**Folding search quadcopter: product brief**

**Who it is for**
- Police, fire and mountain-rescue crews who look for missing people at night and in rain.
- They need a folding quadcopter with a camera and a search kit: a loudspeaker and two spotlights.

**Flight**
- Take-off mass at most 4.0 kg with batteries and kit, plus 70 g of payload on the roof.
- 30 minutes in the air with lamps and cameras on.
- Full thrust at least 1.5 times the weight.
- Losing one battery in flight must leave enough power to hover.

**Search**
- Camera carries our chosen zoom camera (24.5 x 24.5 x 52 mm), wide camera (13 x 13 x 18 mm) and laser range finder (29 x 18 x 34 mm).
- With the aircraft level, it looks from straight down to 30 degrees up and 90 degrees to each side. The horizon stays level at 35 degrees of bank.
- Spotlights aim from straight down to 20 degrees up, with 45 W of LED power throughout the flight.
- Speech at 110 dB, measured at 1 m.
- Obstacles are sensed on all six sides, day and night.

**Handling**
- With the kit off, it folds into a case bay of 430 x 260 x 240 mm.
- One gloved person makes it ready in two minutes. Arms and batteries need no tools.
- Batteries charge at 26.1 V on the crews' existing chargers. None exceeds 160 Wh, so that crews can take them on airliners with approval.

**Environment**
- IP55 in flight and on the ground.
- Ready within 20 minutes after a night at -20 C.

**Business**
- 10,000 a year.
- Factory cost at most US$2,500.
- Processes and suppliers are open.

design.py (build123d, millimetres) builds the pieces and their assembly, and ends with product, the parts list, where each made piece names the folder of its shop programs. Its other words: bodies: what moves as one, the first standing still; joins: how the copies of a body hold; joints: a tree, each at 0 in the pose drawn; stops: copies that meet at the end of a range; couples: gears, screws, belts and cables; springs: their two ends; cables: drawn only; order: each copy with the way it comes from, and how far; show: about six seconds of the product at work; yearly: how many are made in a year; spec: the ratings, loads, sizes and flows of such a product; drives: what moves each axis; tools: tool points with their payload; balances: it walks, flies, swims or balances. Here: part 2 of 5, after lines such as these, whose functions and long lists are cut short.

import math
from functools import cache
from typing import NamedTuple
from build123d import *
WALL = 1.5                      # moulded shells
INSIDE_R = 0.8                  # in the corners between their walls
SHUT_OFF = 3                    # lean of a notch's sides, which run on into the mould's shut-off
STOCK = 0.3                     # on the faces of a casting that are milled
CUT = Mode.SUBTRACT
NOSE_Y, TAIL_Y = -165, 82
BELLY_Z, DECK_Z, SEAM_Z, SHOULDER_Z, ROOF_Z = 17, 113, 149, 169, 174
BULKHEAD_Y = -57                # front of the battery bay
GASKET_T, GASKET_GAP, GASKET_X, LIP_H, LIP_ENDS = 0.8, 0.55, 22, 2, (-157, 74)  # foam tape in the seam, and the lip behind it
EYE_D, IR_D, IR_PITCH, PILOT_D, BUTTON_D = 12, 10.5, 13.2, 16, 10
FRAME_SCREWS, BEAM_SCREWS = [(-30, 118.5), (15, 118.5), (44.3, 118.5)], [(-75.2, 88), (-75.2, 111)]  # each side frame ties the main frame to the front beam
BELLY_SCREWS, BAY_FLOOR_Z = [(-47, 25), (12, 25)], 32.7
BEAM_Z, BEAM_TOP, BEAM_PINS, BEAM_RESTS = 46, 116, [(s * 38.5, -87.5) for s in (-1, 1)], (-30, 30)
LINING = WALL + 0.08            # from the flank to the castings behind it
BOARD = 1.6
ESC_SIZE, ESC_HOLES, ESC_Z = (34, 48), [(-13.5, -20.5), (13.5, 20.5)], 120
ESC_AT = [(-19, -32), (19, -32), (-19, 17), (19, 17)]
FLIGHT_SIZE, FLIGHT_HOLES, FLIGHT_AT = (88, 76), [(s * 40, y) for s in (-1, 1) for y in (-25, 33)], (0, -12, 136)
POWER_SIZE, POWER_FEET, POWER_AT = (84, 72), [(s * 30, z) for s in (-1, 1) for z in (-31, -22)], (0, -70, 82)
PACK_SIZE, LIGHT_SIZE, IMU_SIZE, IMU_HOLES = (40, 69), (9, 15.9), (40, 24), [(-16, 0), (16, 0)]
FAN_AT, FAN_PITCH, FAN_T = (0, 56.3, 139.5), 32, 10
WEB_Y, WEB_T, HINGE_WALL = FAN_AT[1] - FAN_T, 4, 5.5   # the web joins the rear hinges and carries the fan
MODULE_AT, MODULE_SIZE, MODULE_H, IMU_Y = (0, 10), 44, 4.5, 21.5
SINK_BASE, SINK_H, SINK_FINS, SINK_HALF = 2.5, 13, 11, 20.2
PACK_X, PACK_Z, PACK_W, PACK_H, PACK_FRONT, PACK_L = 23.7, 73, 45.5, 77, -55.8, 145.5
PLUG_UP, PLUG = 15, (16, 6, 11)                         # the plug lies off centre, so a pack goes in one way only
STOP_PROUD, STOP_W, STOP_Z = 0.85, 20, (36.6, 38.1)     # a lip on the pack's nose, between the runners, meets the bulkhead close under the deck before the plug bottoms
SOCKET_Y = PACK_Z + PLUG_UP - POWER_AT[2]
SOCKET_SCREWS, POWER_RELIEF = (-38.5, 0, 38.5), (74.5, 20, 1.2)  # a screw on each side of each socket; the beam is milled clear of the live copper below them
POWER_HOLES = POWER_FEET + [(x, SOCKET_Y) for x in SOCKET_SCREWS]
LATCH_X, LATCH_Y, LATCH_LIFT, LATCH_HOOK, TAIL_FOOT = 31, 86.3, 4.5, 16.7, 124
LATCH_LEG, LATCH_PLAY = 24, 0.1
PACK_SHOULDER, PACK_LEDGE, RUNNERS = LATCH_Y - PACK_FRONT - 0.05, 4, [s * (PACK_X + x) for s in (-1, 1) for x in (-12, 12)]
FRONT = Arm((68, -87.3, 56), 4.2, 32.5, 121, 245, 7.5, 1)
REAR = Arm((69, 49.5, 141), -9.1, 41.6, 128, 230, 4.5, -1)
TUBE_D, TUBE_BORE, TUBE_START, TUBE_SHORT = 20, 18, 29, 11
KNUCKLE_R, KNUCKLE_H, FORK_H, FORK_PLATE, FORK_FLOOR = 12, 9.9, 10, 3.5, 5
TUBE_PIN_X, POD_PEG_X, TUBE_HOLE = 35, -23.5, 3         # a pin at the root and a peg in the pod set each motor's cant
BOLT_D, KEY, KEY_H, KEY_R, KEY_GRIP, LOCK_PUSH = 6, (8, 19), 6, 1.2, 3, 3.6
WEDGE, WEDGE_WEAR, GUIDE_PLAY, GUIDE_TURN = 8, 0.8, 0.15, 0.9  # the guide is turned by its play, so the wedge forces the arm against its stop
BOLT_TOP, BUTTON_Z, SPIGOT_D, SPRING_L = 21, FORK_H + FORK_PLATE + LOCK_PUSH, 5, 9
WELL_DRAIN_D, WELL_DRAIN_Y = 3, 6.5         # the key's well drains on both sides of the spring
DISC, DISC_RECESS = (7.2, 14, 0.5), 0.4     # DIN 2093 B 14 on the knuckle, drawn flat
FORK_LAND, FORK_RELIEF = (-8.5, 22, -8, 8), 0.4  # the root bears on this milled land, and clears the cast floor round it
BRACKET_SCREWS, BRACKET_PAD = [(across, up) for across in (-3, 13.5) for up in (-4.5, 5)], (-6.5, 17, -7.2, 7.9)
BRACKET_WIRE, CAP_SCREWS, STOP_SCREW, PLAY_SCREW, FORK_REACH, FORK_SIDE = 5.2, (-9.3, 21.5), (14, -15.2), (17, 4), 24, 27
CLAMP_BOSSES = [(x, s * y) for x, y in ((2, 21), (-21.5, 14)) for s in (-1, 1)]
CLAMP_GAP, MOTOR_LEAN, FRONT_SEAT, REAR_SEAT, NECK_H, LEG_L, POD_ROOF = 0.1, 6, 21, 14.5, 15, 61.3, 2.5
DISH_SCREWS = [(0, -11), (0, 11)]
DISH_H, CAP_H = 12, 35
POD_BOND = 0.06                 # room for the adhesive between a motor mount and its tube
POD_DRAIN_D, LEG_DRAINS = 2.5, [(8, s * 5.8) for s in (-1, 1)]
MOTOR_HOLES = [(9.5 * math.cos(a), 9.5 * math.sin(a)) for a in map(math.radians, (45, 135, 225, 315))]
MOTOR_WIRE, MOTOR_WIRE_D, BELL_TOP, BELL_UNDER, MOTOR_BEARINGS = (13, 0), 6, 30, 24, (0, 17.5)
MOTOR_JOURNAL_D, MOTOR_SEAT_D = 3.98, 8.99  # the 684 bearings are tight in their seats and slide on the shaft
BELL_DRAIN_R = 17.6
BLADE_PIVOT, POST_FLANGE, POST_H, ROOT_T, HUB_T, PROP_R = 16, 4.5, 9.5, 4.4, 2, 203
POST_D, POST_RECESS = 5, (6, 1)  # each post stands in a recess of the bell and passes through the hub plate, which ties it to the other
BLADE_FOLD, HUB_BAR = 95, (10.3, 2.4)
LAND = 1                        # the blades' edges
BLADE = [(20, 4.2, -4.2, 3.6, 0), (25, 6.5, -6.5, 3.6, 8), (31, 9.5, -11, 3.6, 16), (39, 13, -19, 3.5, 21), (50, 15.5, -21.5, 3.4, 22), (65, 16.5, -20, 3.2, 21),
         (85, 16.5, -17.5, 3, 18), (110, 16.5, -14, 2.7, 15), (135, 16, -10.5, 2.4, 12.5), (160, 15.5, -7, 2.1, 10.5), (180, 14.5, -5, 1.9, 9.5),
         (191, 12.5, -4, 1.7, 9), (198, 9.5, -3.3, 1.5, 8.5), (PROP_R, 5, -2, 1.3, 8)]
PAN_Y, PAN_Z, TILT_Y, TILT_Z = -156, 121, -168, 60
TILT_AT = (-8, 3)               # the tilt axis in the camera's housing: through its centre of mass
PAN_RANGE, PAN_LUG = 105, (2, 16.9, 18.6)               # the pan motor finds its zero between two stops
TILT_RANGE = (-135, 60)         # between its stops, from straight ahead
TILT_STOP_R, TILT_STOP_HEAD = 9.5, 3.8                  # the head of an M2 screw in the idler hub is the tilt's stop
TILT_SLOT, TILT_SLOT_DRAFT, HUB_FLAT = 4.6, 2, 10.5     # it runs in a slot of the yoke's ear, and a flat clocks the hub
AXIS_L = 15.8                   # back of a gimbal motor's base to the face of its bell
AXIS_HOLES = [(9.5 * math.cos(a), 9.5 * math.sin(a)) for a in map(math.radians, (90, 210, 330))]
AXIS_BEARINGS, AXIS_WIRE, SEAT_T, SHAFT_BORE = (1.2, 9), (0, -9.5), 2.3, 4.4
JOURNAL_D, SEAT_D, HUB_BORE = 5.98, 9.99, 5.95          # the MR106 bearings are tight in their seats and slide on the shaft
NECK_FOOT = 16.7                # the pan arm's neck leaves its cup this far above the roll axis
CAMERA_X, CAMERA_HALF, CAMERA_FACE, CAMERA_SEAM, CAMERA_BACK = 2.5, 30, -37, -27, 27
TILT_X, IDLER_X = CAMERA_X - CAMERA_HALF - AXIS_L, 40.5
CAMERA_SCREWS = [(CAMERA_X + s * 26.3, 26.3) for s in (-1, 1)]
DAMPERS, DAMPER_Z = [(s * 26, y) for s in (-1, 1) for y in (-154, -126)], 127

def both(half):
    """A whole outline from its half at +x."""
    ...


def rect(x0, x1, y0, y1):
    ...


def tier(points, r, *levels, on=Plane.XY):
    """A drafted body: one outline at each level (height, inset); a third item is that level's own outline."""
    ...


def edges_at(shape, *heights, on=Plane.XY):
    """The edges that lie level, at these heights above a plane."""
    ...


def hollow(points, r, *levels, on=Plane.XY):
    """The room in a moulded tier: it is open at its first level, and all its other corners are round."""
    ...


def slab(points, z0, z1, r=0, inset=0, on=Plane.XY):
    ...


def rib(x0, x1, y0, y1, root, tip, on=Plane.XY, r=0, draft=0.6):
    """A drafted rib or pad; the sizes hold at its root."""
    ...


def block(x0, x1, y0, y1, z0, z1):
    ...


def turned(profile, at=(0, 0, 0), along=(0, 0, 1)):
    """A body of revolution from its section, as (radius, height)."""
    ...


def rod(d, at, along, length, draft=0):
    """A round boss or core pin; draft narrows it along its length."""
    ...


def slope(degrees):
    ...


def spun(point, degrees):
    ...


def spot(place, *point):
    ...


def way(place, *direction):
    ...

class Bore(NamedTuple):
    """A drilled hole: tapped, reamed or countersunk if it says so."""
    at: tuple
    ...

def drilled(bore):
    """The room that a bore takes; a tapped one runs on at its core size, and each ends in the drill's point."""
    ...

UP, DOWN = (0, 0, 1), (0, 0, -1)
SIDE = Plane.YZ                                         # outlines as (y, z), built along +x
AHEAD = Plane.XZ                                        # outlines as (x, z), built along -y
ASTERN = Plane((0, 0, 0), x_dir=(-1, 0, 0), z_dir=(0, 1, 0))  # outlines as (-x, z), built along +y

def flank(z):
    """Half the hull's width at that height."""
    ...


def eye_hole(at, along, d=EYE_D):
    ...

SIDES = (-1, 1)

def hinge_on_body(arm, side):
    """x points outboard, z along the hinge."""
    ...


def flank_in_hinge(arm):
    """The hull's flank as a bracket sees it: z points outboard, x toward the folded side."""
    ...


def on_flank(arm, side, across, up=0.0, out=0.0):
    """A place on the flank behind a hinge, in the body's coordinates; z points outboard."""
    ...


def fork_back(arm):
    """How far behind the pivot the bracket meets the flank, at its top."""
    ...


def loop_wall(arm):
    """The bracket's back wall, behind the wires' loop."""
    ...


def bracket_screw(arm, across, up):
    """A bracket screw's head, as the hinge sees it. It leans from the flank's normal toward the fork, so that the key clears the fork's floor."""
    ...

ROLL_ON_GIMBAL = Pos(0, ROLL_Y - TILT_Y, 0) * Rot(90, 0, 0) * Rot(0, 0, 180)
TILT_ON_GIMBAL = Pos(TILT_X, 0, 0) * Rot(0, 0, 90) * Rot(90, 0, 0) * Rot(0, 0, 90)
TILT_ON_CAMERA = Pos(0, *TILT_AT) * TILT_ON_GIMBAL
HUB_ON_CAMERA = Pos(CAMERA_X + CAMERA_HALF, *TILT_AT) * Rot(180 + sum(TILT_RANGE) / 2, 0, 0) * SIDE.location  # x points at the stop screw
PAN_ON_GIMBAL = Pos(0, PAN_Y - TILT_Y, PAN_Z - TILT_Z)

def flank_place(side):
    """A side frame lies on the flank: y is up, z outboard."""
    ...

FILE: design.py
def make_bay_floor():
    half = flank(BAY_FLOOR_Z) - 0.1
    with BuildPart() as floor:
        add(slab(rect(-half, half, BULKHEAD_Y - 1, 36), BAY_FLOOR_Z, BAY_FLOOR_Z + WALL, 4))
        add(rib(-0.85, 0.85, BULKHEAD_Y + 3, 33, BAY_FLOOR_Z + 1, BAY_FLOOR_Z + 7.5, draft=1))  # guide between the batteries
        fillet(floor.edges(Select.NEW), INSIDE_R)
        add([rib(x - 0.7, x + 0.7, BULKHEAD_Y + 3, 33, BAY_FLOOR_Z + 1, PACK_Z - PACK_H / 2 + 0.13) for x in RUNNERS])
        add([rib(-30, 30, y - 0.6, y + 0.6, BAY_FLOOR_Z + 0.5, BAY_FLOOR_Z - 2.5) for y in (BULKHEAD_Y + 3.5, 19.7)])
    return floor.part


def bracket_bores(arm):
    """Tapped holes and a wire's way for one pair of hinge brackets, in a casting behind the hull's flank."""
    face, bores = flank_in_hinge(arm), []
    for s in SIDES:
        for across, up in BRACKET_SCREWS:
            head = bracket_screw(arm, across * s * arm.aft, up)
            at = hinge_on_body(arm, s) * head * Pos(0, 0, -(face.to_local_coords(head.position).Z + LINING) / way(head, *UP).dot(face.z_dir))
            bores.append(Bore(at.position, way(at, *DOWN), 3, 8.2, tap=True, spot=0.5))
        at = on_flank(arm, s, BRACKET_WIRE, 0, -LINING)
        bores.append(Bore(at.position, way(at, *DOWN), 8, HINGE_WALL + 1.2, spot=0.3))
    return bores


def flank_bores(screws):
    """Tapped holes for the side frames."""
    places = [flank_place(s) * Pos(s * y, z, -LINING) for s in SIDES for y, z in screws]
    return [Bore(at.position, way(at, *DOWN), 2.5, HINGE_WALL + 1, tap=True, spot=0.3) for at in places]


def frame_side(y0, y1, z0, z1, wall):
    """Two walls that lie against the hull's flanks from inside."""
    out = lambda z: flank(z) - LINING
    plans = [(z, 0, rect(out(z0) - wall + (z - z0) * slope(1.5), out(z), y0 + (z - z0) * slope(1), y1 - (z - z0) * slope(1))) for z in (z0, z1)]
    side = tier(None, 0, *plans)
    return [side, side.mirror(Plane.YZ)]


def flank_cores(y0, y1, z0, z1):
    """These walls lean outward with the hull, so a side core forms each one's face."""
    section = lambda s: [(s * (flank(z0) - LINING), z0), (s * 80, z0), (s * 80, z1), (s * (flank(z1) - LINING), z1)]
    return {name: [slab(section(s), -y1, -y0, on=AHEAD)] for s, name in zip(SIDES, ("-X", "+X"))}


def board_holes(at, holes):
    return [(at[0] + x, at[1] + y) for x, y in holes]


FRAME_FOOT, FRAME_TOP = DECK_Z + WALL, SEAM_Z - LIP_H - 0.2
ESC_SCREWS = [xy for at in ESC_AT for xy in board_holes(at, ESC_HOLES)]
FAN_SCREWS = [(FAN_AT[0] + s * FAN_PITCH / 2, FAN_AT[2] - FAN_PITCH / 2) for s in SIDES]


def main_frame_casting():
    half = flank(FRAME_FOOT) - WALL - 2
    with BuildPart() as frame:
        add(rib(-half, half, ESC_AT[0][1] - ESC_SIZE[1] / 2, WEB_Y + 0.7, FRAME_FOOT, FRAME_FOOT + 1.8, r=1.5, draft=2))
        add([rib(x - 9, x + 9, y - 17, y + 17, FRAME_FOOT + 2, FRAME_FOOT - 1, r=4, draft=2) for x, y in ESC_AT], mode=CUT)
        add(frame_side(-43, 32, FRAME_FOOT, 122.5, 4) + frame_side(29, 60, FRAME_FOOT, FRAME_TOP, HINGE_WALL))
        chamfer(edges_at(frame, FRAME_FOOT).filter_by(lambda edge: abs(edge.center().X) > half + 1 and edge.length > 10), INSIDE_R)  # clear of the hull's round corners
        add([rod(5.5, (x, y, FRAME_FOOT + 1), UP, ESC_Z - FRAME_FOOT - 1, 2) for x, y in ESC_SCREWS])
        for x, y in board_holes(FLIGHT_AT, FLIGHT_HOLES):
            add(rod(6.4, (x, y, FRAME_FOOT + 1), UP, FLIGHT_AT[2] - FRAME_FOOT - 1, 1))
            add(rib(x, math.copysign(45, x), y - 1.5, y + 1.5, FRAME_FOOT + 1, 122, draft=1))
        add(rib(-44, 44, WEB_Y - WEB_T, WEB_Y + 0.05, FRAME_FOOT + 1, 127))
    return frame.part


def main_frame_bores():
    return [*bracket_bores(REAR), *flank_bores(FRAME_SCREWS),
            *(Bore((x, y, ESC_Z), DOWN, 2, 6.5, tap=True) for x, y in ESC_SCREWS),
            *(Bore((x, y, FLIGHT_AT[2]), DOWN, 2.5, 6, tap=True) for x, y in board_holes(FLIGHT_AT, FLIGHT_HOLES)),
            *(Bore((x, WEB_Y, z), (0, -1, 0), 3, WEB_T + 1.2, tap=True, spot=0.3) for x, z in FAN_SCREWS)]


def machined(casting, bores, milled=()):
    with BuildPart() as piece:
        add(casting)
        for cut in milled:
            add(cut, mode=CUT)
        add([drilled(bore) for bore in bores], mode=CUT)
    return piece.part


def make_main_frame():
    return machined(main_frame_casting(), main_frame_bores())


def front_beam_casting():
    """It stands on the hull's seats, and two posts rise to the side frames' screws. The wall between them backs the battery sockets."""
    face, top = POWER_AT[1] + 0.5 + STOCK, POWER_AT[2] + SOCKET_Y + 3.6
    with BuildPart() as beam:
        add(frame_side(-95.5, POWER_AT[1] - 0.3, BEAM_Z, 69, HINGE_WALL) + frame_side(-80, POWER_AT[1] - 0.3, BEAM_Z, BEAM_TOP, HINGE_WALL))
        add([rib(s * 32, s * 44, -76.8, -70.9, BEAM_Z, 67, draft=0.55) for s in SIDES])
        add(tier(both([(44, -74.5), (44, -94), (24, -82.5)]), 0, (BEAM_Z, 0), (BEAM_Z + 3.5, 0.07)))
        add(rib(-44, 44, -77.1, -74, BEAM_Z, top + 1, draft=0.55))
        add([rib(s * 27, s * 33, -76, POWER_AT[1] + 0.5, BEAM_Z, 63.8, r=1, draft=0.55) for s in SIDES])
        add([rib(x - 3.2 - 1.5 * (x < 0), x + 3.2 + 1.5 * (x > 0), -76, face, BEAM_Z, top, r=1, draft=0.55) for x in SOCKET_SCREWS])
        add([rod(2.6, (x, y, BEAM_Z - 1), UP, 4.6) for x, y in BEAM_PINS], mode=CUT)
    return beam.part


def front_beam_bores():
    return bracket_bores(FRONT) + flank_bores(BEAM_SCREWS) + [Bore((x, POWER_AT[1], POWER_AT[2] + z), (0, -1, 0), 2.5, 8.2, tap=True) for x, z in POWER_HOLES]


def make_front_beam():
    """The power board's seats are milled in one plane."""
    z, wide, deep = POWER_RELIEF
    return machined(front_beam_casting(), front_beam_bores(), [block(-60, 60, POWER_AT[1], 0, 0, BEAM_TOP), block(-60, 60, POWER_AT[1] - deep, 0, z - wide / 2, z + wide / 2)])


def sink_section():
    half, pitch = MODULE_SIZE / 2, (2 * SINK_HALF - 1.4) / (SINK_FINS - 1)
    comb = [p for x in (SINK_HALF - k * pitch for k in range(SINK_FINS)) for p in ((x, SINK_BASE), (x - 0.1, SINK_H), (x - 1.3, SINK_H), (x - 1.4, SINK_BASE))]
    return [(-half, 0), (half, 0), (half, SINK_BASE), *comb, (-half, SINK_BASE)]


def make_heat_sink():
    with BuildPart() as sink:
        with BuildSketch(Plane.YZ):
            Polygon(*sink_section(), align=None)
        extrude(amount=MODULE_SIZE / 2, both=True)
    return sink.part


def make_fan_duct():
    """A lid on the sink's fins, and a tunnel from there to the fan, which must draw through them. The fan's lowest third draws over the speed controllers."""
    foot, middle = FLIGHT_AT[2] + BOARD + MODULE_H, FLIGHT_AT[1] + MODULE_AT[1]
    floor, top, front, mouth = foot + SINK_BASE, foot + SINK_H + 0.05, middle - MODULE_SIZE / 2, middle + MODULE_SIZE / 2 + 0.2
    with BuildPart() as hood:
        add(tier(None, 0, (WEB_Y, 0, rect(-SINK_HALF - 0.4, SINK_HALF + 0.4, floor - 11.6, top + 2.4)), (mouth, 0, rect(-SINK_HALF - 0.1, SINK_HALF + 0.1, floor - 1.6, top + 2.1)), on=ASTERN))
        add(rib(-SINK_HALF - 0.1, SINK_HALF + 0.1, top, top + 2.1, mouth, front, on=ASTERN, draft=0.55))
        add(tier(None, 0, (WEB_Y, 0, rect(1.1 - SINK_HALF, SINK_HALF - 1.1, floor - 10, top + 0.6)), (mouth, 0, rect(1.4 - SINK_HALF, SINK_HALF - 1.4, floor, top)), on=ASTERN), mode=CUT)
    return hood.part


# ---------------------------------------------------------------- batteries
# The latch bears on the square shoulder at the top of the rear end; the fingers pull at the ledge under it.
PACK_PLAN = [(0, -PACK_H / 2, 5), (PACK_L - 11, -PACK_H / 2), (PACK_L - 10, -PACK_H / 2 - PACK_LEDGE, 1), (PACK_L, -PACK_H / 2 - PACK_LEDGE, 3),
             (PACK_L, 30.5, 2), (PACK_SHOULDER, 33), (PACK_SHOULDER, PACK_H / 2, 0.6), (0, PACK_H / 2, 5)]


def battery_notches():
    """The openings for the plug and the button in one side of the case."""
    return [rib(-2, 3, PLUG_UP - 5.65, PLUG_UP + 5.65, -1.5, 10, on=SIDE, draft=SHUT_OFF), eye_hole((0, PACK_L - 4, PLUG_UP), (0, 1, 0), BUTTON_D)]


def battery_shell(lip):
    """One side of the case, at +x. The lid's lip enters the half's rebate, and they are welded round the cells."""
    side = PACK_W / 2
    with BuildPart() as room:
        add(hollow(PACK_PLAN, 0, (-1, WALL), (side - 3.6, WALL + 0.3), (side - WALL, WALL + 2.3), on=SIDE))
        add([rib(y, y + 1.3, z - 8, z + 8, side, side - 5.5, on=SIDE) for y in (6.6, 9.7) for z in (-22, 22)], mode=CUT)  # board's slots
        fillet(room.edges(Select.NEW), INSIDE_R)
    with BuildPart() as shell:
        add(tier(PACK_PLAN, INSIDE_R, (0, 0), (side - 3, 0.3), (side, 3.2), on=SIDE))
        add([rib(y - 0.8, y + 0.8, -24, 24, side - 0.5, side + 0.6, on=SIDE, r=0.6, draft=10) for y in range(126, 140, 4)])  # grip
        add(rib(-STOP_PROUD, 4, *STOP_Z, 0, STOP_W / 2, on=SIDE, r=0.4))  # forward stop
        if lip:
            add(tier(PACK_PLAN, INSIDE_R, (0.5, 0.8), (-0.95, 0.85), on=SIDE))
        else:
            add(tier(PACK_PLAN, INSIDE_R, (-1, 0.73), (1.1, 0.8), on=SIDE), mode=CUT)
        add(room.part, mode=CUT)
        add([*battery_notches(), block(-2, 0, PACK_L - 4, PACK_L + 1, PLUG_UP - BUTTON_D / 2 - 0.1, PLUG_UP + BUTTON_D / 2 + 0.1)], mode=CUT)
    return shell.part


def make_battery_half():
    return mirror(battery_shell(lip=False), Plane.YZ)


def make_battery_lid():
    return battery_shell(lip=True)


def make_battery_latch():
    """Pushed up by its tab; the battery's top edge lifts it by the ramp. Its tall leg bears on the hull when the pack pulls at the hook, so the hook yields only 0.3."""
    tab, hull = 0.15 - LATCH_LIFT, TAIL_Y - LATCH_Y
    section = [(0, -LATCH_HOOK), (0.8, -LATCH_HOOK), (6, 5.2 - LATCH_HOOK), (6, tab - 4.2), (19, tab - 3.6), (19, tab), (4, tab), (4, 1.65), (4.9, 1.65), (7.4, 2.1), (7.9, 2.6), (7.9, 5.6),
               (-1.5, 5.6), (-1.5, LATCH_LEG), (hull + LATCH_PLAY, LATCH_LEG), (hull - 0.3, 2.6), (0, 2.6), (0, -7), (-4.7, -7), (-4.7, -10), (0, -10)]
    with BuildPart() as latch:
        add(tier(section, 0, (-6, 0.08), (0, 0), (6, 0.08), on=SIDE))
        add(rod(4, (0, 2, 5), UP, 2.6, 10))             # spring's peg
        add([rib(1.9, 4.1, -11.2, tab - 1.5, s * 6.5, s * 1, on=SIDE, r=0.6, draft=1) for s in SIDES], mode=CUT)  # cored out
        add([rib(-6, 0, 11, LATCH_LEG + 1, s * 7, s * 4.6, on=SIDE, draft=1) for s in SIDES], mode=CUT)  # the leg passes the tail screw's boss
    return latch.part


# ---------------------------------------------------------------- arm hinges
def fork_plan(arm):
    return [(-30, -12.5), (-12, -12.5, 8), spun((FORK_REACH, -15.5, 2.5), -arm.sweep), spun((FORK_REACH, 12, 7), -arm.sweep), (-11, FORK_SIDE, 3), (-30, FORK_SIDE)]


def behind_flank(arm, gap=0.0):
    return slab(rect(-60, 60, -60, 60), -40, gap, on=flank_in_hinge(arm))


def plate_screws(arm):
    """Two at the flank, and one in the wall that stops the open arm."""
    return [*((fork_back(arm) + 3.7, across) for across in CAP_SCREWS), spun(STOP_SCREW, -arm.sweep)]


def key_plan(play=0.0):
    return rect(-KEY[0] / 2 - play, KEY[0] / 2 + play, -KEY[1] / 2 - play, KEY[1] / 2 + play)


def wedge_plan(z, ends=0.0):
    """The key's wedge at that height; it narrows from the knuckle's underside upward."""
    x, y = KEY[0] / 2 - (z + KNUCKLE_H) * slope(WEDGE), KEY[1] / 2 + ends - (z + KNUCKLE_H) * slope(1)
    return rect(-x, x, -y, y)


SPRING_SEAT = -KNUCKLE_H + KEY_GRIP - KEY_H - SPRING_L


def bracket_casting(arm):
    """The walls beside the root are the stops for the open and the folded arm."""
    stop, shut = KNUCKLE_R - 0.1, arm.fold - arm.sweep
    swing = [spun((0, -stop), -arm.sweep), spun((50, -stop), -arm.sweep), (60, 45), spun((50, stop), shut), spun((0, stop), shut)]
    keyed, floor, top = Plane.XY.rotated((0, 0, -arm.sweep - GUIDE_TURN)), -FORK_H - FORK_RELIEF, FORK_H + STOCK
    with BuildPart() as bracket:
        add(tier(fork_plan(arm), 0, (-FORK_H - FORK_FLOOR, 1.5), (-FORK_H - 3, 0), (top, 0.3)))
        add(tier(key_plan(2), 4, (-FORK_H - 2, -1.2), (SPRING_SEAT - 1.6, 0), on=keyed))
        add(turned([(0, -FORK_H - FORK_FLOOR), (1.7, -FORK_H - FORK_FLOOR), (3.2, -FORK_H - 3), (2.9, top), (0, top)], (*plate_screws(arm)[2], 0)))
        if arm is FRONT:                                # gusset down the flank
            add(tier(rect(-30, -7, -2, 2), 0, (-FORK_H - 3, 0), (-FORK_H - 17, 0.6, rect(-30, fork_back(arm) + 4, -2, 2))))
        add(behind_flank(arm), mode=CUT)
        add(tier(rect(*BRACKET_PAD), 1.5, (0.5, -0.1), (-LINING, 0.35), on=flank_in_hinge(arm)))  # it passes the hull, so the screws clamp metal on metal
        add(tier(swing, 0, (floor, 0), (FORK_H + 1, -0.22)), mode=CUT)
        add(rod(2 * KNUCKLE_R + 1, (0, 0, floor), UP, 22, -1), mode=CUT)
        add(tier(rect(loop_wall(arm), 0, -6.4, 17.2), 1, (floor, 0), (FORK_H + 1, -0.3)), mode=CUT)  # wires' loop
        add(Rot(0, 0, -arm.sweep) * rib(*FORK_LAND, floor, STOCK - FORK_H, r=4.8, draft=5))
        add(tier(key_plan(GUIDE_PLAY), 1, *((z, (-FORK_H - z) * slope(0.55)) for z in (SPRING_SEAT, 1 - FORK_H)), on=keyed), mode=CUT)
        add(rod(4.3, (0, 0, SPRING_SEAT - 0.5), UP, 3, 10))  # spring's peg
        add([keyed * rod(WELL_DRAIN_D, (0, s * WELL_DRAIN_Y, SPRING_SEAT - 2), UP, 2.5, 2) for s in SIDES], mode=CUT)
        if arm is REAR:
            add(rod(3.8, (-16.2, 22, -FORK_H - FORK_FLOOR), UP, 15, 1.5), mode=CUT)  # cored out
    return bracket.part


def hinge_bracket_bores(arm):
    face, heads = flank_in_hinge(arm), [bracket_screw(arm, across, up) for across, up in BRACKET_SCREWS]
    return [*(Bore(head.position, way(head, *DOWN), 3.4, 8.5, sink=6.8, spot=1) for head in heads),
            Bore(face.from_local_coords((BRACKET_WIRE, 0, -LINING)), face.z_dir, 8, 6.5 + LINING, spot=0.3),
            *(Bore((x, y, FORK_H), DOWN, 2.5, 5.5, tap=True) for x, y in plate_screws(arm))]


def hinge_bracket(arm):
    """Its top and the land in its floor are milled in one set-up: they give the fork its height."""
    land = Rot(0, 0, -arm.sweep) * slab(rect(*FORK_LAND), -FORK_H, 1 - FORK_H, 4.8, -0.2)
    return machined(bracket_casting(arm), hinge_bracket_bores(arm), [block(-40, 40, -40, 40, FORK_H, FORK_H + 1), land])


def hinge_plate_casting(arm):
    with BuildPart() as plate:
        add(tier(fork_plan(arm), 0, (FORK_H, 0.3), (FORK_H + 1.5, 0.4), (FORK_H + FORK_PLATE, 2)))
        add([rod(d, (x, y, FORK_H), UP, FORK_PLATE, 3) for d, (x, y) in zip((5.5, 5.8), plate_screws(arm)[::2])])  # seats for the screws at its edge
        add(behind_flank(arm, 0.1), mode=CUT)
        add([rod(2.9, (x, y, FORK_H - 1), UP, 6) for x, y in plate_screws(arm)], mode=CUT)
    return plate.part


def hinge_plate_bores(arm):
    """The pivot's bore, and the thread of the set screw that takes up the open arm's end float."""
    top = FORK_H + FORK_PLATE
    return [Bore((0, 0, top), DOWN, BOLT_D, 5, ream=True), Bore((*spun(PLAY_SCREW, -arm.sweep), top), DOWN, 3, 5, tap=True)]


def make_front_bracket_left():
    return hinge_bracket(FRONT)


def make_front_bracket_right():
    return mirror(make_front_bracket_left(), Plane.XZ)


def make_rear_bracket_right():
    return hinge_bracket(REAR)


def make_rear_bracket_left():
    return mirror(make_rear_bracket_right(), Plane.XZ)


def make_front_plate_left():
    return machined(hinge_plate_casting(FRONT), hinge_plate_bores(FRONT))


def make_front_plate_right():
    return mirror(make_front_plate_left(), Plane.XZ)


def make_rear_plate_right():
    return machined(hinge_plate_casting(REAR), hinge_plate_bores(REAR))


def make_rear_plate_left():
    return mirror(make_rear_plate_right(), Plane.XZ)


ROOT_END, KNUCKLE_END = 47, 25.75
WEDGE_FLOOR, WEDGE_ENDS = KEY_GRIP + WEDGE_WEAR - KNUCKLE_H, 0.2


def wire_way(x0, x1, inset=0.0):
    """The passage from the knuckle to the tube, which widens toward the tube."""
    return tier(rect(-7.6, 7.6, -5.4, 5.4), 3, *((x, inset - (x - 8) * slope(1)) for x in (x0, x1)), on=SIDE)


def root_cores():
    """The tube's socket with the wires' way behind it, and the gap between the cheeks."""
    socket = rod(TUBE_D + 0.06, (TUBE_START, 0, 0), (1, 0, 0), 50, -0.55)
    return {"+X": [socket, wire_way(8, TUBE_START + 1)],
            "-X": [tier(rect(-14, 14, -4.8, 5.1), 0, (8, 0), (-45, -0.8), on=SIDE)]}


def wedge_pocket(stock=0.0):
    """The lock bolt's wedge seats on these flanks."""
    return tier(None, 1, *((z, 0, [(x - math.copysign(stock, x), y) for x, y in wedge_plan(z, WEDGE_ENDS)]) for z in (-KNUCKLE_H - 1, WEDGE_FLOOR)))


def arm_root_casting():
    plan = [(-KNUCKLE_R, -KNUCKLE_R, KNUCKLE_R - 0.1), (25.7, -KNUCKLE_R, 0.6), (25.7, KNUCKLE_R, 0.6), (-KNUCKLE_R, KNUCKLE_R, KNUCKLE_R - 0.1)]
    with BuildPart() as root:
        add(tier(plan, 0, (-KNUCKLE_H - STOCK, 0.12), (0, 0), (KNUCKLE_H + STOCK, 0.12)))
        add(turned([(0, 25.2), (9.7, 25.2), (12.4, 27.7), (12.4, 33), (11.4, ROOT_END - 0.8), (11.1, ROOT_END), (0, ROOT_END)], along=(1, 0, 0)))
        add([core for cores in root_cores().values() for core in cores], mode=CUT)
        add(wedge_pocket(STOCK / 2), mode=CUT)
    return root.part


ROOT_BORES = [Bore((0, 0, KNUCKLE_H), DOWN, BOLT_D, 2 * KNUCKLE_H + 1, ream=True), Bore((TUBE_PIN_X, 0, -12.3), UP, TUBE_HOLE, 5, ream=True, spot=0.3)]


def make_arm_root():
    """Both faces of the knuckle, the disc spring's recess and the wedge's flanks are milled."""
    faces = [block(-20, KNUCKLE_END, -20, 20, *sorted((s * KNUCKLE_H, s * 20))) for s in SIDES]
    return machined(arm_root_casting(), ROOT_BORES, [*faces, wedge_pocket(), rod(DISC[1] + 0.3, (0, 0, KNUCKLE_H - DISC_RECESS), UP, 1)])


def lock_key():
    top = KEY_GRIP - KNUCKLE_H
    with BuildPart() as key:
        add(tier(key_plan(), KEY_R, (top - KEY_H, 0.03), (-KNUCKLE_H, 0), (top, 0, wedge_plan(top))))
        add([rod(3, (0, y, top - KEY_H), UP, 3.5, 2) for y in (-5.5, 0, 5.5)], mode=CUT)  # cored out
    return key.part


def make_lock_bolt():
    """The hinge's pivot. Its key wedges the open arm tight until the button, bonded on the spigot, pushes it down."""
    top, r = KEY_GRIP - KNUCKLE_H, BOLT_D / 2 - 0.02
    with BuildPart() as bolt:
        add(lock_key())
        add(turned([(0, top), (r, top), (r, BUTTON_Z - 0.4), (SPIGOT_D / 2, BUTTON_Z), (SPIGOT_D / 2, BOLT_TOP - 0.4), (SPIGOT_D / 2 - 0.4, BOLT_TOP), (0, BOLT_TOP)]))
    return bolt.part


def make_lock_button():
    h, r = BOLT_TOP - BUTTON_Z, SPIGOT_D / 2 + 0.04
    with BuildPart() as button:
        add(turned([(r + 0.3, 0), (4.4, 0), (4.25, h + 0.6), (3.5, h + 1.4), (0, h + 1.4), (0, h), (r, h), (r, 0.4)]))
    return button.part


def make_lock_spring():
    with BuildPart() as spring:
        Cylinder(3, SPRING_L, align=(Align.CENTER, Align.CENTER, Align.MIN))
        Hole(2.4)
    return spring.part


# ---------------------------------------------------------------- pods: two halves clamp the tube's end
POD_PLAN = [(22.5, 7.5, 5), (11, 20, 9), (-10, 20, 9), (-21.5, 9, 9), (-21.5, -9, 9), (-10, -20, 9), (11, -20, 9), (22.5, -7.5, 5)]
LENS_PLAN = [(6.2, 0), (5.6, 9), (-5.6, 9), (-6.2, 0), (-5.6, -9), (5.6, -9)]
LENS_X = 17


def pod_seat(x):
    """The plan at a pod's round end."""
    return [(x + 19.6 * u, 19.6 * v, 17) for u, v in ((1, 0.414), (0.414, 1), (-0.414, 1), (-1, 0.414), (-1, -0.414), (-0.414, -1), (0.414, -1), (1, -0.414))]


def pod_notches(bond=0.0):
    """The tube's bed and the light's window."""
    return [rod(TUBE_D + bond, (-30, 0, 0), (1, 0, 0), 30 - TUBE_SHORT), slab(LENS_PLAN, LENS_X - 0.1, 30, 1.5, -0.05, on=SIDE)]


def pod_half(form, boss, hole, bond=0.0):
    """What every half has: the tube's sleeve and saddle, four bosses and the light's window. It stands on the clamp's gap."""
    with BuildPart() as room:
        add(form(1.8))
        add(rib(-14.6, -12.6, -22, 22, 25, -1), mode=CUT)
    with BuildPart() as half:
        add(form(0))
        add(turned([(0, -27.5), (11.2, -27.5), (12, -26), (12.2, -17), (0, -17)], along=(1, 0, 0)))
        add(block(-40, 40, -30, 30, -20, CLAMP_GAP), mode=CUT)
        add(room.part, mode=CUT)
        add([rod(6.4, (x, y, CLAMP_GAP), UP, boss - CLAMP_GAP, 1.5) for x, y in CLAMP_BOSSES])
        add(pod_notches(bond), mode=CUT)
        add([rod(hole, (x, y, -1), UP, boss + 1) for x, y in CLAMP_BOSSES], mode=CUT)
        add([rod(4.6, (x, y, boss), UP, 20, -1) for x, y in CLAMP_BOSSES], mode=CUT)
    return half.part


def pod_form(high, lean=0):
    def form(w):
        seat = Plane(Rot(0, -lean, 0) * Pos(0, 0, high - (POD_ROOF if w else 0)))
        with BuildPart() as body:
            add(tier(POD_PLAN, 0, (CLAMP_GAP - bool(w), w), (9.5, w + 0.2), (high + 3, w + 0.4, pod_seat(-high * slope(lean) * 0.6))))
            add(slab(rect(-40, 40, -40, 40), 0, 20, on=seat), mode=CUT)
            if w:
                fillet(edges_at(body, 0, on=seat), INSIDE_R)
        return body.part
    return form

def motor_mount(high, lean):
    seat = Rot(0, -lean, 0) * Pos(0, 0, high - POD_ROOF / 2)
    with BuildPart() as mount:
        add(pod_half(pod_form(high, lean), 8, 1.7, POD_BOND))
        add(rod(TUBE_HOLE - 0.05, (POD_PEG_X, 0, TUBE_D / 2 + 0.5), DOWN, 1.5))  # it enters the tube's wall
        holes = [(xy, 3.7) for xy in MOTOR_HOLES] + [((0, 0), 9), (MOTOR_WIRE, MOTOR_WIRE_D + 0.5)]
        add([rod(d, spot(seat, *xy, 0) - Vector(0, 0, 2), UP, 4) for xy, d in holes], mode=CUT)
    return mount.part


def make_front_motor_mount():
    return motor_mount(FRONT_SEAT, MOTOR_LEAN)


def make_rear_motor_mount():
    return motor_mount(REAR_SEAT, 0)


def leg_form(w):
    """A bowl under the tube that runs into the hollow leg; z points to the floor."""
    sections = []
    for k in range(13):
        z = 2 + (LEG_L - 3.2 - 2 - w * 0.4) * k / 12
        flare, run = max(0, 1 - (z - 2) / 30) ** 2, z / LEG_L
        x0, x1, half = -7.5 + 5 * run - 3 * flare + w, 19.2 - 1.2 * run + 2 * flare - w, 13 - 1.6 * run + 6 * flare - w
        sections.append(Plane(((x0 + x1) / 2, 0, z)) * Wire.make_ellipse((x1 - x0) / 2, half))
    foot = Plane(((x0 + x1) / 2, 0, LEG_L - w)) * Wire.make_ellipse((x1 - x0) / 2 - 2 + w / 2, half - 2 + w / 2)
    with BuildPart() as leg:
        add(Solid.make_loft(sections))
        add(Solid.make_loft([sections[-1], foot], ruled=True))
        chin = [(17, 5, 5), (9, 14.5, 9), (-8, 14.5, 9), (-17.5, 6, 9), (-17.5, -6, 9), (-8, -14.5, 9), (9, -14.5, 9), (17, -5, 5)]
        add((hollow if w else tier)(POD_PLAN, 0, (CLAMP_GAP - bool(w), w), (7 - w * 0.3, w + 0.2), (14 - w, w * 0.7, chin)))
    return leg.part


ANTENNA_X = 8


def make_leg():
    with BuildPart() as leg:
        add(pod_half(leg_form, 5.5, 2.5))
        add(rib(ANTENNA_X - 5, ANTENNA_X + 5, 0.4, 1.7, LEG_L - 1, LEG_L - 13, draft=0.55))  # the strip antenna is bonded to it
        add([tier(rect(0.5, 5.5, s * 15.5, s * 17), 0.6, (6.5, 0), (16, -0.1)) for s in SIDES], mode=CUT)  # slots under the rim
        add([rod(POD_DRAIN_D, (x, y, LEG_L - 4), UP, 5) for x, y in LEG_DRAINS], mode=CUT)  # the leg leans, so the ground doesn't shut them
    return leg.part


def make_antenna_neck():
    with BuildPart() as neck:
        add(pod_half(pod_form(NECK_H), 5.5, 2.5))
        add([rod(4.6, (x + 3, y, NECK_H - 1), DOWN, 5, 1) for x, y in DISH_SCREWS])
        add([rod(1.7, (x + 3, y, NECK_H + 1), DOWN, 9) for x, y in DISH_SCREWS] + [rod(5, (0, 0, NECK_H + 1), DOWN, 5)], mode=CUT)
    return neck.part


def make_antenna_dish():
    with BuildPart() as dish:
        add(turned([(2.5, 0), (18.8, 0), (19, 5), (23.8, 7.5), (24, DISH_H), (22.4, DISH_H), (22.35, DISH_H + 2), (21.3, DISH_H + 2), (21.2, 8.3),
                    (16.6, 6), (15.4, 6), (15.2, 2), (2.5, 2)]))
        add([rod(2.5, (x + 3, y, -1), UP, 4) for x, y in DISH_SCREWS], mode=CUT)
    return dish.part


def make_antenna_cap():
    with BuildPart() as room:
        add(turned([(0, 0), (22.5, 0), (22.35, 4.2), (19.1, 6.7), (17.2, CAP_H - WALL), (0, CAP_H - WALL)]))
        fillet(room.edges().sort_by(Axis.Z)[-1], 3 - WALL)
        fillet(edges_at(room, 4.2), INSIDE_R)
    with BuildPart() as cap:
        add(turned([(0, 0), (24, 0), (23.8, 5), (20.6, 7.5), (18.6, CAP_H), (0, CAP_H)]))
        fillet(cap.edges().sort_by(Axis.Z)[-1], 3)
        fillet(edges_at(cap, 7.5), INSIDE_R)
        add(room.part, mode=CUT)
    return cap.part


def make_arm_lens():
    with BuildPart() as lens:
        add(tier(LENS_PLAN, 1.5, (0, 0), (5.6, 0.06), (6.6, 1)))
        add(tier(LENS_PLAN, 1.5, (0, 1), (5.2, 1.15)), mode=CUT)
    return lens.part


# ---------------------------------------------------------------- rotors
MOTOR_BASE = [(4.8, 0), (18.2, 0), (18.5, 0.3), (18.5, 3.7), (18.2, 4), (7.5, 4), (7.5, 8.5), (5.98, 8.5), (5.98, 21.2), (5.68, 21.5),
              (4.8, 21.5), (MOTOR_SEAT_D / 2, 21.2), (MOTOR_SEAT_D / 2, MOTOR_BEARINGS[1]), (3.9, MOTOR_BEARINGS[1]), (3.9, 4), (MOTOR_SEAT_D / 2, 4), (MOTOR_SEAT_D / 2, 0.3)]
MOTOR_BASE_BORES = [*(Bore((x, y, 0), UP, 3, 5.2, tap=True) for x, y in MOTOR_HOLES), Bore((*MOTOR_WIRE, 0), UP, MOTOR_WIRE_D, 4.2)]
MOTOR_BELL = [(2, BELL_UNDER), (19, BELL_UNDER), (19, 21), (19.98, 21), (20.28, 21.3), (20.28, 23), (21.7, 23), (22, 23.3), (22, BELL_TOP - 1.2), (20.8, BELL_TOP), (2, BELL_TOP)]
MOTOR_BELL_BORES = [Bore((s * BLADE_PIVOT, 0, BELL_TOP - POST_RECESS[1]), DOWN, 3, 6, tap=True) for s in SIDES]
# The shaft's head and its clip take the thrust that lifts a bell. A wave spring on the upper bearing preloads both, and the inner rings are bonded under that load.
MOTOR_SHAFT = [(0, -1.6), (1.7, -1.6), (MOTOR_JOURNAL_D / 2, -1.3), (MOTOR_JOURNAL_D / 2, -0.65), (1.6, -0.65), (1.6, 0), (MOTOR_JOURNAL_D / 2, 0), (MOTOR_JOURNAL_D / 2, BELL_UNDER),
               (2.012, BELL_UNDER), (2.012, BELL_TOP), (3, BELL_TOP), (3, BELL_TOP + 0.9), (2.7, BELL_TOP + 1.2), (0, BELL_TOP + 1.2)]
POST_R, POST_SPIGOT, POST_TOP = POST_D / 2 - 0.015, (POST_RECESS[0] / 2 - 0.02, 0.1 - POST_RECESS[1]), POST_H + HUB_T
BLADE_POST = [(1.6, POST_SPIGOT[1]), POST_SPIGOT, (POST_SPIGOT[0], 0), (4.5, 0), (4.5, POST_FLANGE), (POST_R, POST_FLANGE), (POST_R, POST_TOP - 0.1), (POST_R - 0.1, POST_TOP), (1.6, POST_TOP)]
HUB_SIZE = (2 * BLADE_PIVOT + 11, 11)


def revolved(section, bores=()):
    with BuildPart() as piece:
        with BuildSketch(Plane.XZ):
            Polygon(*section, align=None)
        revolve(axis=Axis.Z)
        if bores:
            add([drilled(bore) for bore in bores], mode=CUT)
    return piece.part


def make_motor_base():
    return revolved(MOTOR_BASE, MOTOR_BASE_BORES)


def make_motor_bell():
    with BuildPart() as bell:
        add(revolved(MOTOR_BELL, MOTOR_BELL_BORES))
        add([rod(POST_RECESS[0], (s * BLADE_PIVOT, 0, BELL_TOP), DOWN, POST_RECESS[1]) for s in SIDES], mode=CUT)
    return bell.part


BELL_DRAINS = [Bore(spun((BELL_DRAIN_R, 0, BELL_TOP), 45 + 90 * k), DOWN, POD_DRAIN_D, BELL_TOP - BELL_UNDER + 0.2) for k in range(4)]


def make_rear_motor_bell():
    """It hangs mouth up: rain leaves at the rim of its floor, at rest and spinning."""
    return machined(make_motor_bell(), BELL_DRAINS)


def make_motor_shaft():
    return revolved(MOTOR_SHAFT)


def make_blade_post():
    return revolved(BLADE_POST)


def hub_plate_casting():
    """The bar under it stops the folded blades."""
    (long, wide), (x, y) = HUB_SIZE, HUB_BAR
    with BuildPart() as plate:
        add(tier(rect(-long / 2, long / 2, -wide / 2, wide / 2), 5.2, (0, 0), (HUB_T - 0.6, 0.04), (HUB_T, 0.6)))
        add(rib(-x, x, -y, y, 0, -4.4, draft=0.55))
        add(rod(3, (0, 0, HUB_T), DOWN, 4.5, 3), mode=CUT)
    return plate.part


HUB_BORES = [Bore((s * BLADE_PIVOT, 0, HUB_T), DOWN, POST_D, HUB_T + 1.5, ream=True) for s in SIDES]


def make_hub_plate():
    return machined(hub_plate_casting(), HUB_BORES)


def aerofoil(radius, lead, trail, thick, pitch):
    """One section of a blade; its edges keep a round land."""
    camber, rise = 0.035 * (lead - trail) * min(pitch / 8, 1), 0.5 * min(pitch / 20, 1)
    points = []
    for k in range(24):
        t = math.pi * k / 12
        u = (1 - math.cos(t)) / 2                       # 0 at the leading edge
        y = lead + (trail - lead) * u
        half = math.copysign(LAND / 2 + (thick - LAND) / 2 * abs(math.sin(t)) * (1.2 - 0.6 * u), math.sin(t)) if k % 12 else 0
        points.append((radius - BLADE_PIVOT, y, rise + y * slope(pitch) + 4 * camber * u * (1 - u) + half))
    return Wire([Edge.make_spline(points, periodic=True, parameters=list(range(25)))])


@cache
def make_blade_ccw():
    with BuildPart() as blade:
        add(Solid.make_loft([aerofoil(*row) for row in BLADE]))
        add(turned([(0, -ROOT_T / 2), (5.2, -ROOT_T / 2), (5.3, 0), (5.2, ROOT_T / 2), (0, ROOT_T / 2)]))
        shoulder = [spun((x, HUB_BAR[1]), -BLADE_FOLD) for x in (-3, -7.3)] + [(7.5, 3.5)]
        add(tier([*shoulder, *((x, -y) for x, y in reversed(shoulder))], 0, (-ROOT_T / 2, 0.04), (0, 0), (ROOT_T / 2, 0.04)))
        Hole(POST_D / 2 + 0.1)
    return blade.part


def make_blade_cw():
    return mirror(make_blade_ccw(), Plane.XZ)


# ---------------------------------------------------------------- gimbal: pan, roll and tilt share one motor
AXIS_BASE = [(5.3, 0), (13.8, 0), (14, 0.2), (14, 3.3), (13.8, 3.5), (7, 3.5), (7, 5.5), (5.98, 5.5), (5.98, 11.7), (5.68, 12),
             (5.3, 12), (SEAT_D / 2, 11.7), (SEAT_D / 2, 9), (4.45, 9), (4.45, 4.2), (SEAT_D / 2, 4.2), (SEAT_D / 2, 0.3)]
AXIS_BASE_BORES = [*(Bore((x, y, 0), UP, 2, 4.5, tap=True) for x, y in AXIS_HOLES), Bore((*AXIS_WIRE, 0), UP, 2.5, 3.7)]
AXIS_BELL = [(HUB_BORE / 2, 12.8), (13, 12.8), (13, 4), (14, 4), (14, AXIS_L - 0.3), (13.7, AXIS_L), (HUB_BORE / 2, AXIS_L)]
AXIS_BELL_BORES = [Bore((x, y, AXIS_L), DOWN, 2, 4, tap=True) for x, y in AXIS_HOLES]
AXIS_SHAFT = [(SHAFT_BORE / 2, 0.2), (3.6, 0.2), (3.6, 1.2), (JOURNAL_D / 2, 1.2), (JOURNAL_D / 2, AXIS_L - 0.5), (2.7, AXIS_L - 0.2), (SHAFT_BORE / 2, AXIS_L - 0.2)]
CUP_R, EAR_R, CUP_DEPTH = 16.5, 14.5, 3


def make_gimbal_base():
    return revolved(AXIS_BASE, AXIS_BASE_BORES)


def make_gimbal_bell():
    return revolved(AXIS_BELL, AXIS_BELL_BORES)


def make_gimbal_shaft():
    return revolved(AXIS_SHAFT)


def seat_holes(place, z0, z1, wire=True):
    """Screw holes and the cables' ways in the seat of a gimbal motor; z is measured along that motor."""
    holes = [(xy, 2.3) for xy in AXIS_HOLES] + [((0, 0), 6)] + [(AXIS_WIRE, 4)] * wire
    return [rod(d, spot(place, *xy, z0), way(place, 0, 0, math.copysign(1, z1 - z0)), abs(z1 - z0)) for xy, d in holes]


def make_damper_plate():
    ears = [(x, y - PAN_Y) for x, y in DAMPERS]
    with BuildPart() as plate:
        add(slab(both([(9, -CUP_R - 0.2, 14), (33.5, -4, 7), (33.5, 37.5, 7), (14, 37.5, 4), (9, 24, 4)]), AXIS_L, AXIS_L + SEAT_T))
        add(turned([(15, AXIS_L + 1), (CUP_R, AXIS_L + 1), (CUP_R - 0.15, 3.2), (15.2, 3.2)]))  # skirt round the pan motor
        add([Rot(0, 0, s * PAN_RANGE) * rib(-s * (PAN_LUG[0] - 0.1), -s * (PAN_LUG[0] + 2), 15.3, PAN_LUG[2] + 0.1, AXIS_L + 0.5, 3.2, draft=0.55) for s in SIDES])  # stops
        add([rod(8, (x, y, AXIS_L - 1), UP, 5) for x, y in ears] + seat_holes(Location(), AXIS_L - 1, AXIS_L + 4, False), mode=CUT)
    return plate.part


def pan_arm_cores():
    at, back = ROLL_ON_GIMBAL, ROLL_ON_GIMBAL.position.Y
    cup = rod(2 * CUP_R - 3, spot(at, 0, 0, -SEAT_T), (0, 1, 0), 40)
    rim = rod(2 * CUP_R + 0.4, spot(at, 0, 0, -SEAT_T - CUP_DEPTH), (0, 1, 0), 40)
    notch = slab([(back + SEAT_T, 12), (110, 12), (110, 22), (back - 2, 22), (back - 2, 17), (back + SEAT_T, 17)], -2.5, 2.5, on=SIDE)
    return {"+Y": [cup, rim, notch, *seat_holes(at, 0, -SEAT_T - 1)], "-Y": [rod(2 * CUP_R, at.position, (0, -1, 0), 110)]}


def neck_underside():
    """From the roll motor's cup up to the pan motor's, as (y, z)."""
    y, z = tuple(PAN_ON_GIMBAL.position)[1:]
    return [(ROLL_ON_GIMBAL.position.Y + SEAT_T + CUP_DEPTH - 5.3, NECK_FOOT), (y + 18, z - 7, 8), (y + 8, z - 7)]


def make_pan_arm():
    y, z, back = *tuple(PAN_ON_GIMBAL.position)[1:], ROLL_ON_GIMBAL.position.Y + SEAT_T + CUP_DEPTH
    section = [(y + 8, z + 2), (y + 26, z + 2, 12), (back - 0.7, 24, 8), (back - 0.3, 8), (back - 5.3, 8), *neck_underside()]
    inside = [(y + 8, z - 2.3), (y + 24, z - 1, 10), (back - 5.9, 26, 2), (back - 5.7, 16.8), (back - 30, 16.8), (y + 8, 30)]
    with BuildPart() as neck:
        add(slab(section, -12, 12, on=SIDE))
        add(rib(-10, 10, 0, 90, 5, z + 3, draft=1), mode=Mode.INTERSECT)
    with BuildPart() as channel:
        add(slab(inside, -12, 12, on=SIDE))
        add(rib(-7.8, 7.8, y + CUP_R - 1, 90, 5, z + 3, draft=1), mode=Mode.INTERSECT)
    with BuildPart() as arm:
        add(neck.part)
        add(channel.part, mode=CUT)
        add(turned([(0, z - 7), (CUP_R, z - 7), (CUP_R - 0.15, z + 2.5), (0, z + 2.5)], (0, y, 0)))
        add(rod(2 * CUP_R, ROLL_ON_GIMBAL.position, (0, 1, 0), SEAT_T + CUP_DEPTH))
        add(rib(-PAN_LUG[0], PAN_LUG[0], y + PAN_LUG[1], y + PAN_LUG[2], z + 1.5, z + 5.2))  # it meets the damper plate's stops
        add([rod(2 * CUP_R - 3.2, (0, y, z), UP, 5, -1.5), rod(2 * CUP_R - 3, (0, y, z - 7), UP, 7 - SEAT_T, 1.5)], mode=CUT)
        add(rib(-2.5, 2.5, y + 12, y + 19, z - 8, z - 3, draft=2), mode=CUT)
        add(seat_holes(PAN_ON_GIMBAL, -SEAT_T - 1, 1), mode=CUT)
        add([core for cores in pan_arm_cores().values() for core in cores], mode=CUT)
    return arm.part


YOKE_BACK = ROLL_ON_GIMBAL.position.Y - AXIS_L
YOKE_OUT = -TILT_X + SEAT_T + CUP_DEPTH
SEAT_STOCK = 0.5                # milled off the tilt motor's seat


def tilt_slot():
    """The stop screw's head meets its ends. It lies in the ear's front half, between the idler hub and the cap."""
    span, back = TILT_RANGE[1] - TILT_RANGE[0] - math.degrees((TILT_SLOT - TILT_STOP_HEAD) / TILT_STOP_R), 5
    with BuildPart() as slot:
        with BuildSketch(Plane((IDLER_X + back, 0, 0), x_dir=(0, -1, 0), z_dir=(-1, 0, 0))):
            with BuildLine():
                path = CenterArc((0, 0), TILT_STOP_R, -span / 2, span)
            SlotArc(path, TILT_SLOT + 2 * back * slope(TILT_SLOT_DRAFT))
        extrude(amount=back + 1, taper=TILT_SLOT_DRAFT)
    return slot.part


def yoke_cores():
    left = [rod(2 * EAR_R - 2.8, (TILT_X - SEAT_T, 0, 0), (-1, 0, 0), 40), rod(2 * EAR_R + 1, (-YOKE_OUT, 0, 0), (-1, 0, 0), 40),
            block(-90, TILT_X - SEAT_T, 11, 23, -2, 2), block(-90, TILT_X + 1, 15.2, 23, -2, 2), *seat_holes(TILT_ON_GIMBAL, 1, -SEAT_T - 1)]
    right = [rod(2 * EAR_R - 2.8, (IDLER_X + 4, 0, 0), (1, 0, 0), 40), rod(2 * EAR_R + 1, (IDLER_X + 4 + CUP_DEPTH, 0, 0), (1, 0, 0), 40), rod(8.8, (IDLER_X - 1, 0, 0), (1, 0, 0), 7),
             tilt_slot()]
    back = [rod(2 * EAR_R + 1, (0, YOKE_BACK, 0), (0, 1, 0), 40), *seat_holes(ROLL_ON_GIMBAL, AXIS_L - 1, AXIS_L + 4, False)]
    return {"-X": left, "+X": right, "+Y": back}


def ridged(d, at, along, length):
    """A round pad whose inner end is drafted both ways from the parting; at lies on that ridge."""
    face, fall = Plane(at, x_dir=UP, z_dir=along), d * slope(0.55)
    return rod(d, at, along, length) & face * slab([(0, 0), (d, fall), (d, length + 1), (-d, length + 1), (-d, fall)], -d, d, on=AHEAD)


def yoke_casting():
    outer, inner = YOKE_BACK - 0.3, YOKE_BACK - 3.6
    band = [(-47.6, 0), (-47, 40, 10), (-36, outer, 10), (36, outer, 10), (46.2, 40, 10), (46.8, 0),
            (43.3, 0), (42.8, 38.7, 7), (34.4, inner, 7), (17, inner), (14, inner + 1.7), (-14, inner + 1.7), (-17, inner), (-34.4, inner, 7), (-43.6, 38.7, 7), (-44.1, 0)]
    with BuildPart() as yoke:
        add(tier(band, 0, (-8, 0.1), (0, 0), (8, 0.1)))
        add(ridged(2 * EAR_R, (0, YOKE_BACK - SEAT_T - 0.05, 0), (0, 1, 0), SEAT_T + 0.05))
        add([ridged(2 * EAR_R, (TILT_X + SEAT_STOCK, 0, 0), (-1, 0, 0), SEAT_T + CUP_DEPTH + SEAT_STOCK), ridged(2 * EAR_R, (IDLER_X, 0, 0), (1, 0, 0), 4 + CUP_DEPTH)])
        add([core for cores in yoke_cores().values() for core in cores], mode=CUT)
    return yoke.part


YOKE_BORES = [Bore((IDLER_X + 4, 0, 0), (-1, 0, 0), SEAT_D, 4.5, ream=True)]


def make_yoke():
    with BuildPart() as yoke:
        add(machined(yoke_casting(), YOKE_BORES))
        add(rod(2 * EAR_R + 2, (TILT_X, 0, 0), (1, 0, 0), 2), mode=CUT)
    return yoke.part


def motor_cap(r, bore):
    with BuildPart() as cap:
        add(turned([(0, 1.1), (r - 0.7, 1.1), (r, 0.5), (r, 0), (bore - 0.04, 0), (bore - 0.1, -1.2), (bore - 1.05, -1.2), (bore - 1.1, 0), (0, 0)]))
    return cap.part


def make_pan_cap():
    return motor_cap(CUP_R, CUP_R - 1.5)


def make_tilt_cap():
    return motor_cap(EAR_R, EAR_R - 1.4)


def camera_plan(sign=1, top=30):
    x0, x1 = CAMERA_X - CAMERA_HALF, CAMERA_X + CAMERA_HALF
    return [(sign * x, z, r) for x, z, r in ((x0, -24.5, 15), (x1, -23, 4), (x1, top, 4), (x0, top, 4))]


def hub_flat(play=0.0):
    """What the flat takes off the idler hub's spigot."""
    return block(-EAR_R, -HUB_FLAT - play, -EAR_R, EAR_R, -3, 0)


def camera_cores():
    """The flat seats of the tilt motor and the idler hub."""
    x0, x1 = CAMERA_X - CAMERA_HALF, CAMERA_X + CAMERA_HALF
    return {"-X": [rod(28.6, (x0, *TILT_AT), (-1, 0, 0), 40), *seat_holes(TILT_ON_CAMERA, AXIS_L + 2.4, AXIS_L - 1, False)],
            "+X": [rod(28.6, (x1, *TILT_AT), (1, 0, 0), 40), rod(24.1, (x1 - 2.4, *TILT_AT), (1, 0, 0), 5) - HUB_ON_CAMERA * hub_flat(0.05)]}


def camera_housing_casting():
    form = lambda w: tier(camera_plan(-1), 0, (CAMERA_SEAM - bool(w), w), (CAMERA_BACK - 5 - w / 2, w + 0.55), (CAMERA_BACK - w, 3.5 + w * 0.5), on=ASTERN)
    with BuildPart() as room:
        add(form(1.5))
        add([rod(5.6, (x, CAMERA_SEAM - 2, z), (0, 1, 0), 60, -0.55) for x, z in CAMERA_SCREWS], mode=CUT)
        add([rod(5, (CAMERA_X + x, IMU_Y, z), (0, 1, 0), 8, -2) for x, z in IMU_HOLES], mode=CUT)
    with BuildPart() as housing:
        add(form(0))
        add([rib(x - 1.1, x + 1.1, 28.7, 32.6, CAMERA_SEAM, 21, on=ASTERN, draft=0.55) for x in (-CAMERA_X + 4.2 * k for k in range(-6, 7))])
        add([rod(28.6, (CAMERA_X + s * CAMERA_HALF, *TILT_AT), (-s, 0, 0), 1.2) for s in SIDES])
        add(room.part, mode=CUT)
        add([core for cores in camera_cores().values() for core in cores], mode=CUT)
    return housing.part


CAMERA_BORES = [*(Bore((x, CAMERA_SEAM, z), (0, 1, 0), 2, 5, tap=True) for x, z in CAMERA_SCREWS),
                *(Bore((CAMERA_X + x, IMU_Y, z), (0, 1, 0), 2, 2.9, tap=True) for x, z in IMU_HOLES)]


def make_camera_housing():
    return machined(camera_housing_casting(), CAMERA_BORES)


FACE_LUGS = [(14, 18, -21.7, -20.5), (14, 18, 27.2, 28.4), (-25.9, -24.7, 10, 14), (29.7, 30.9, -2, 2)]
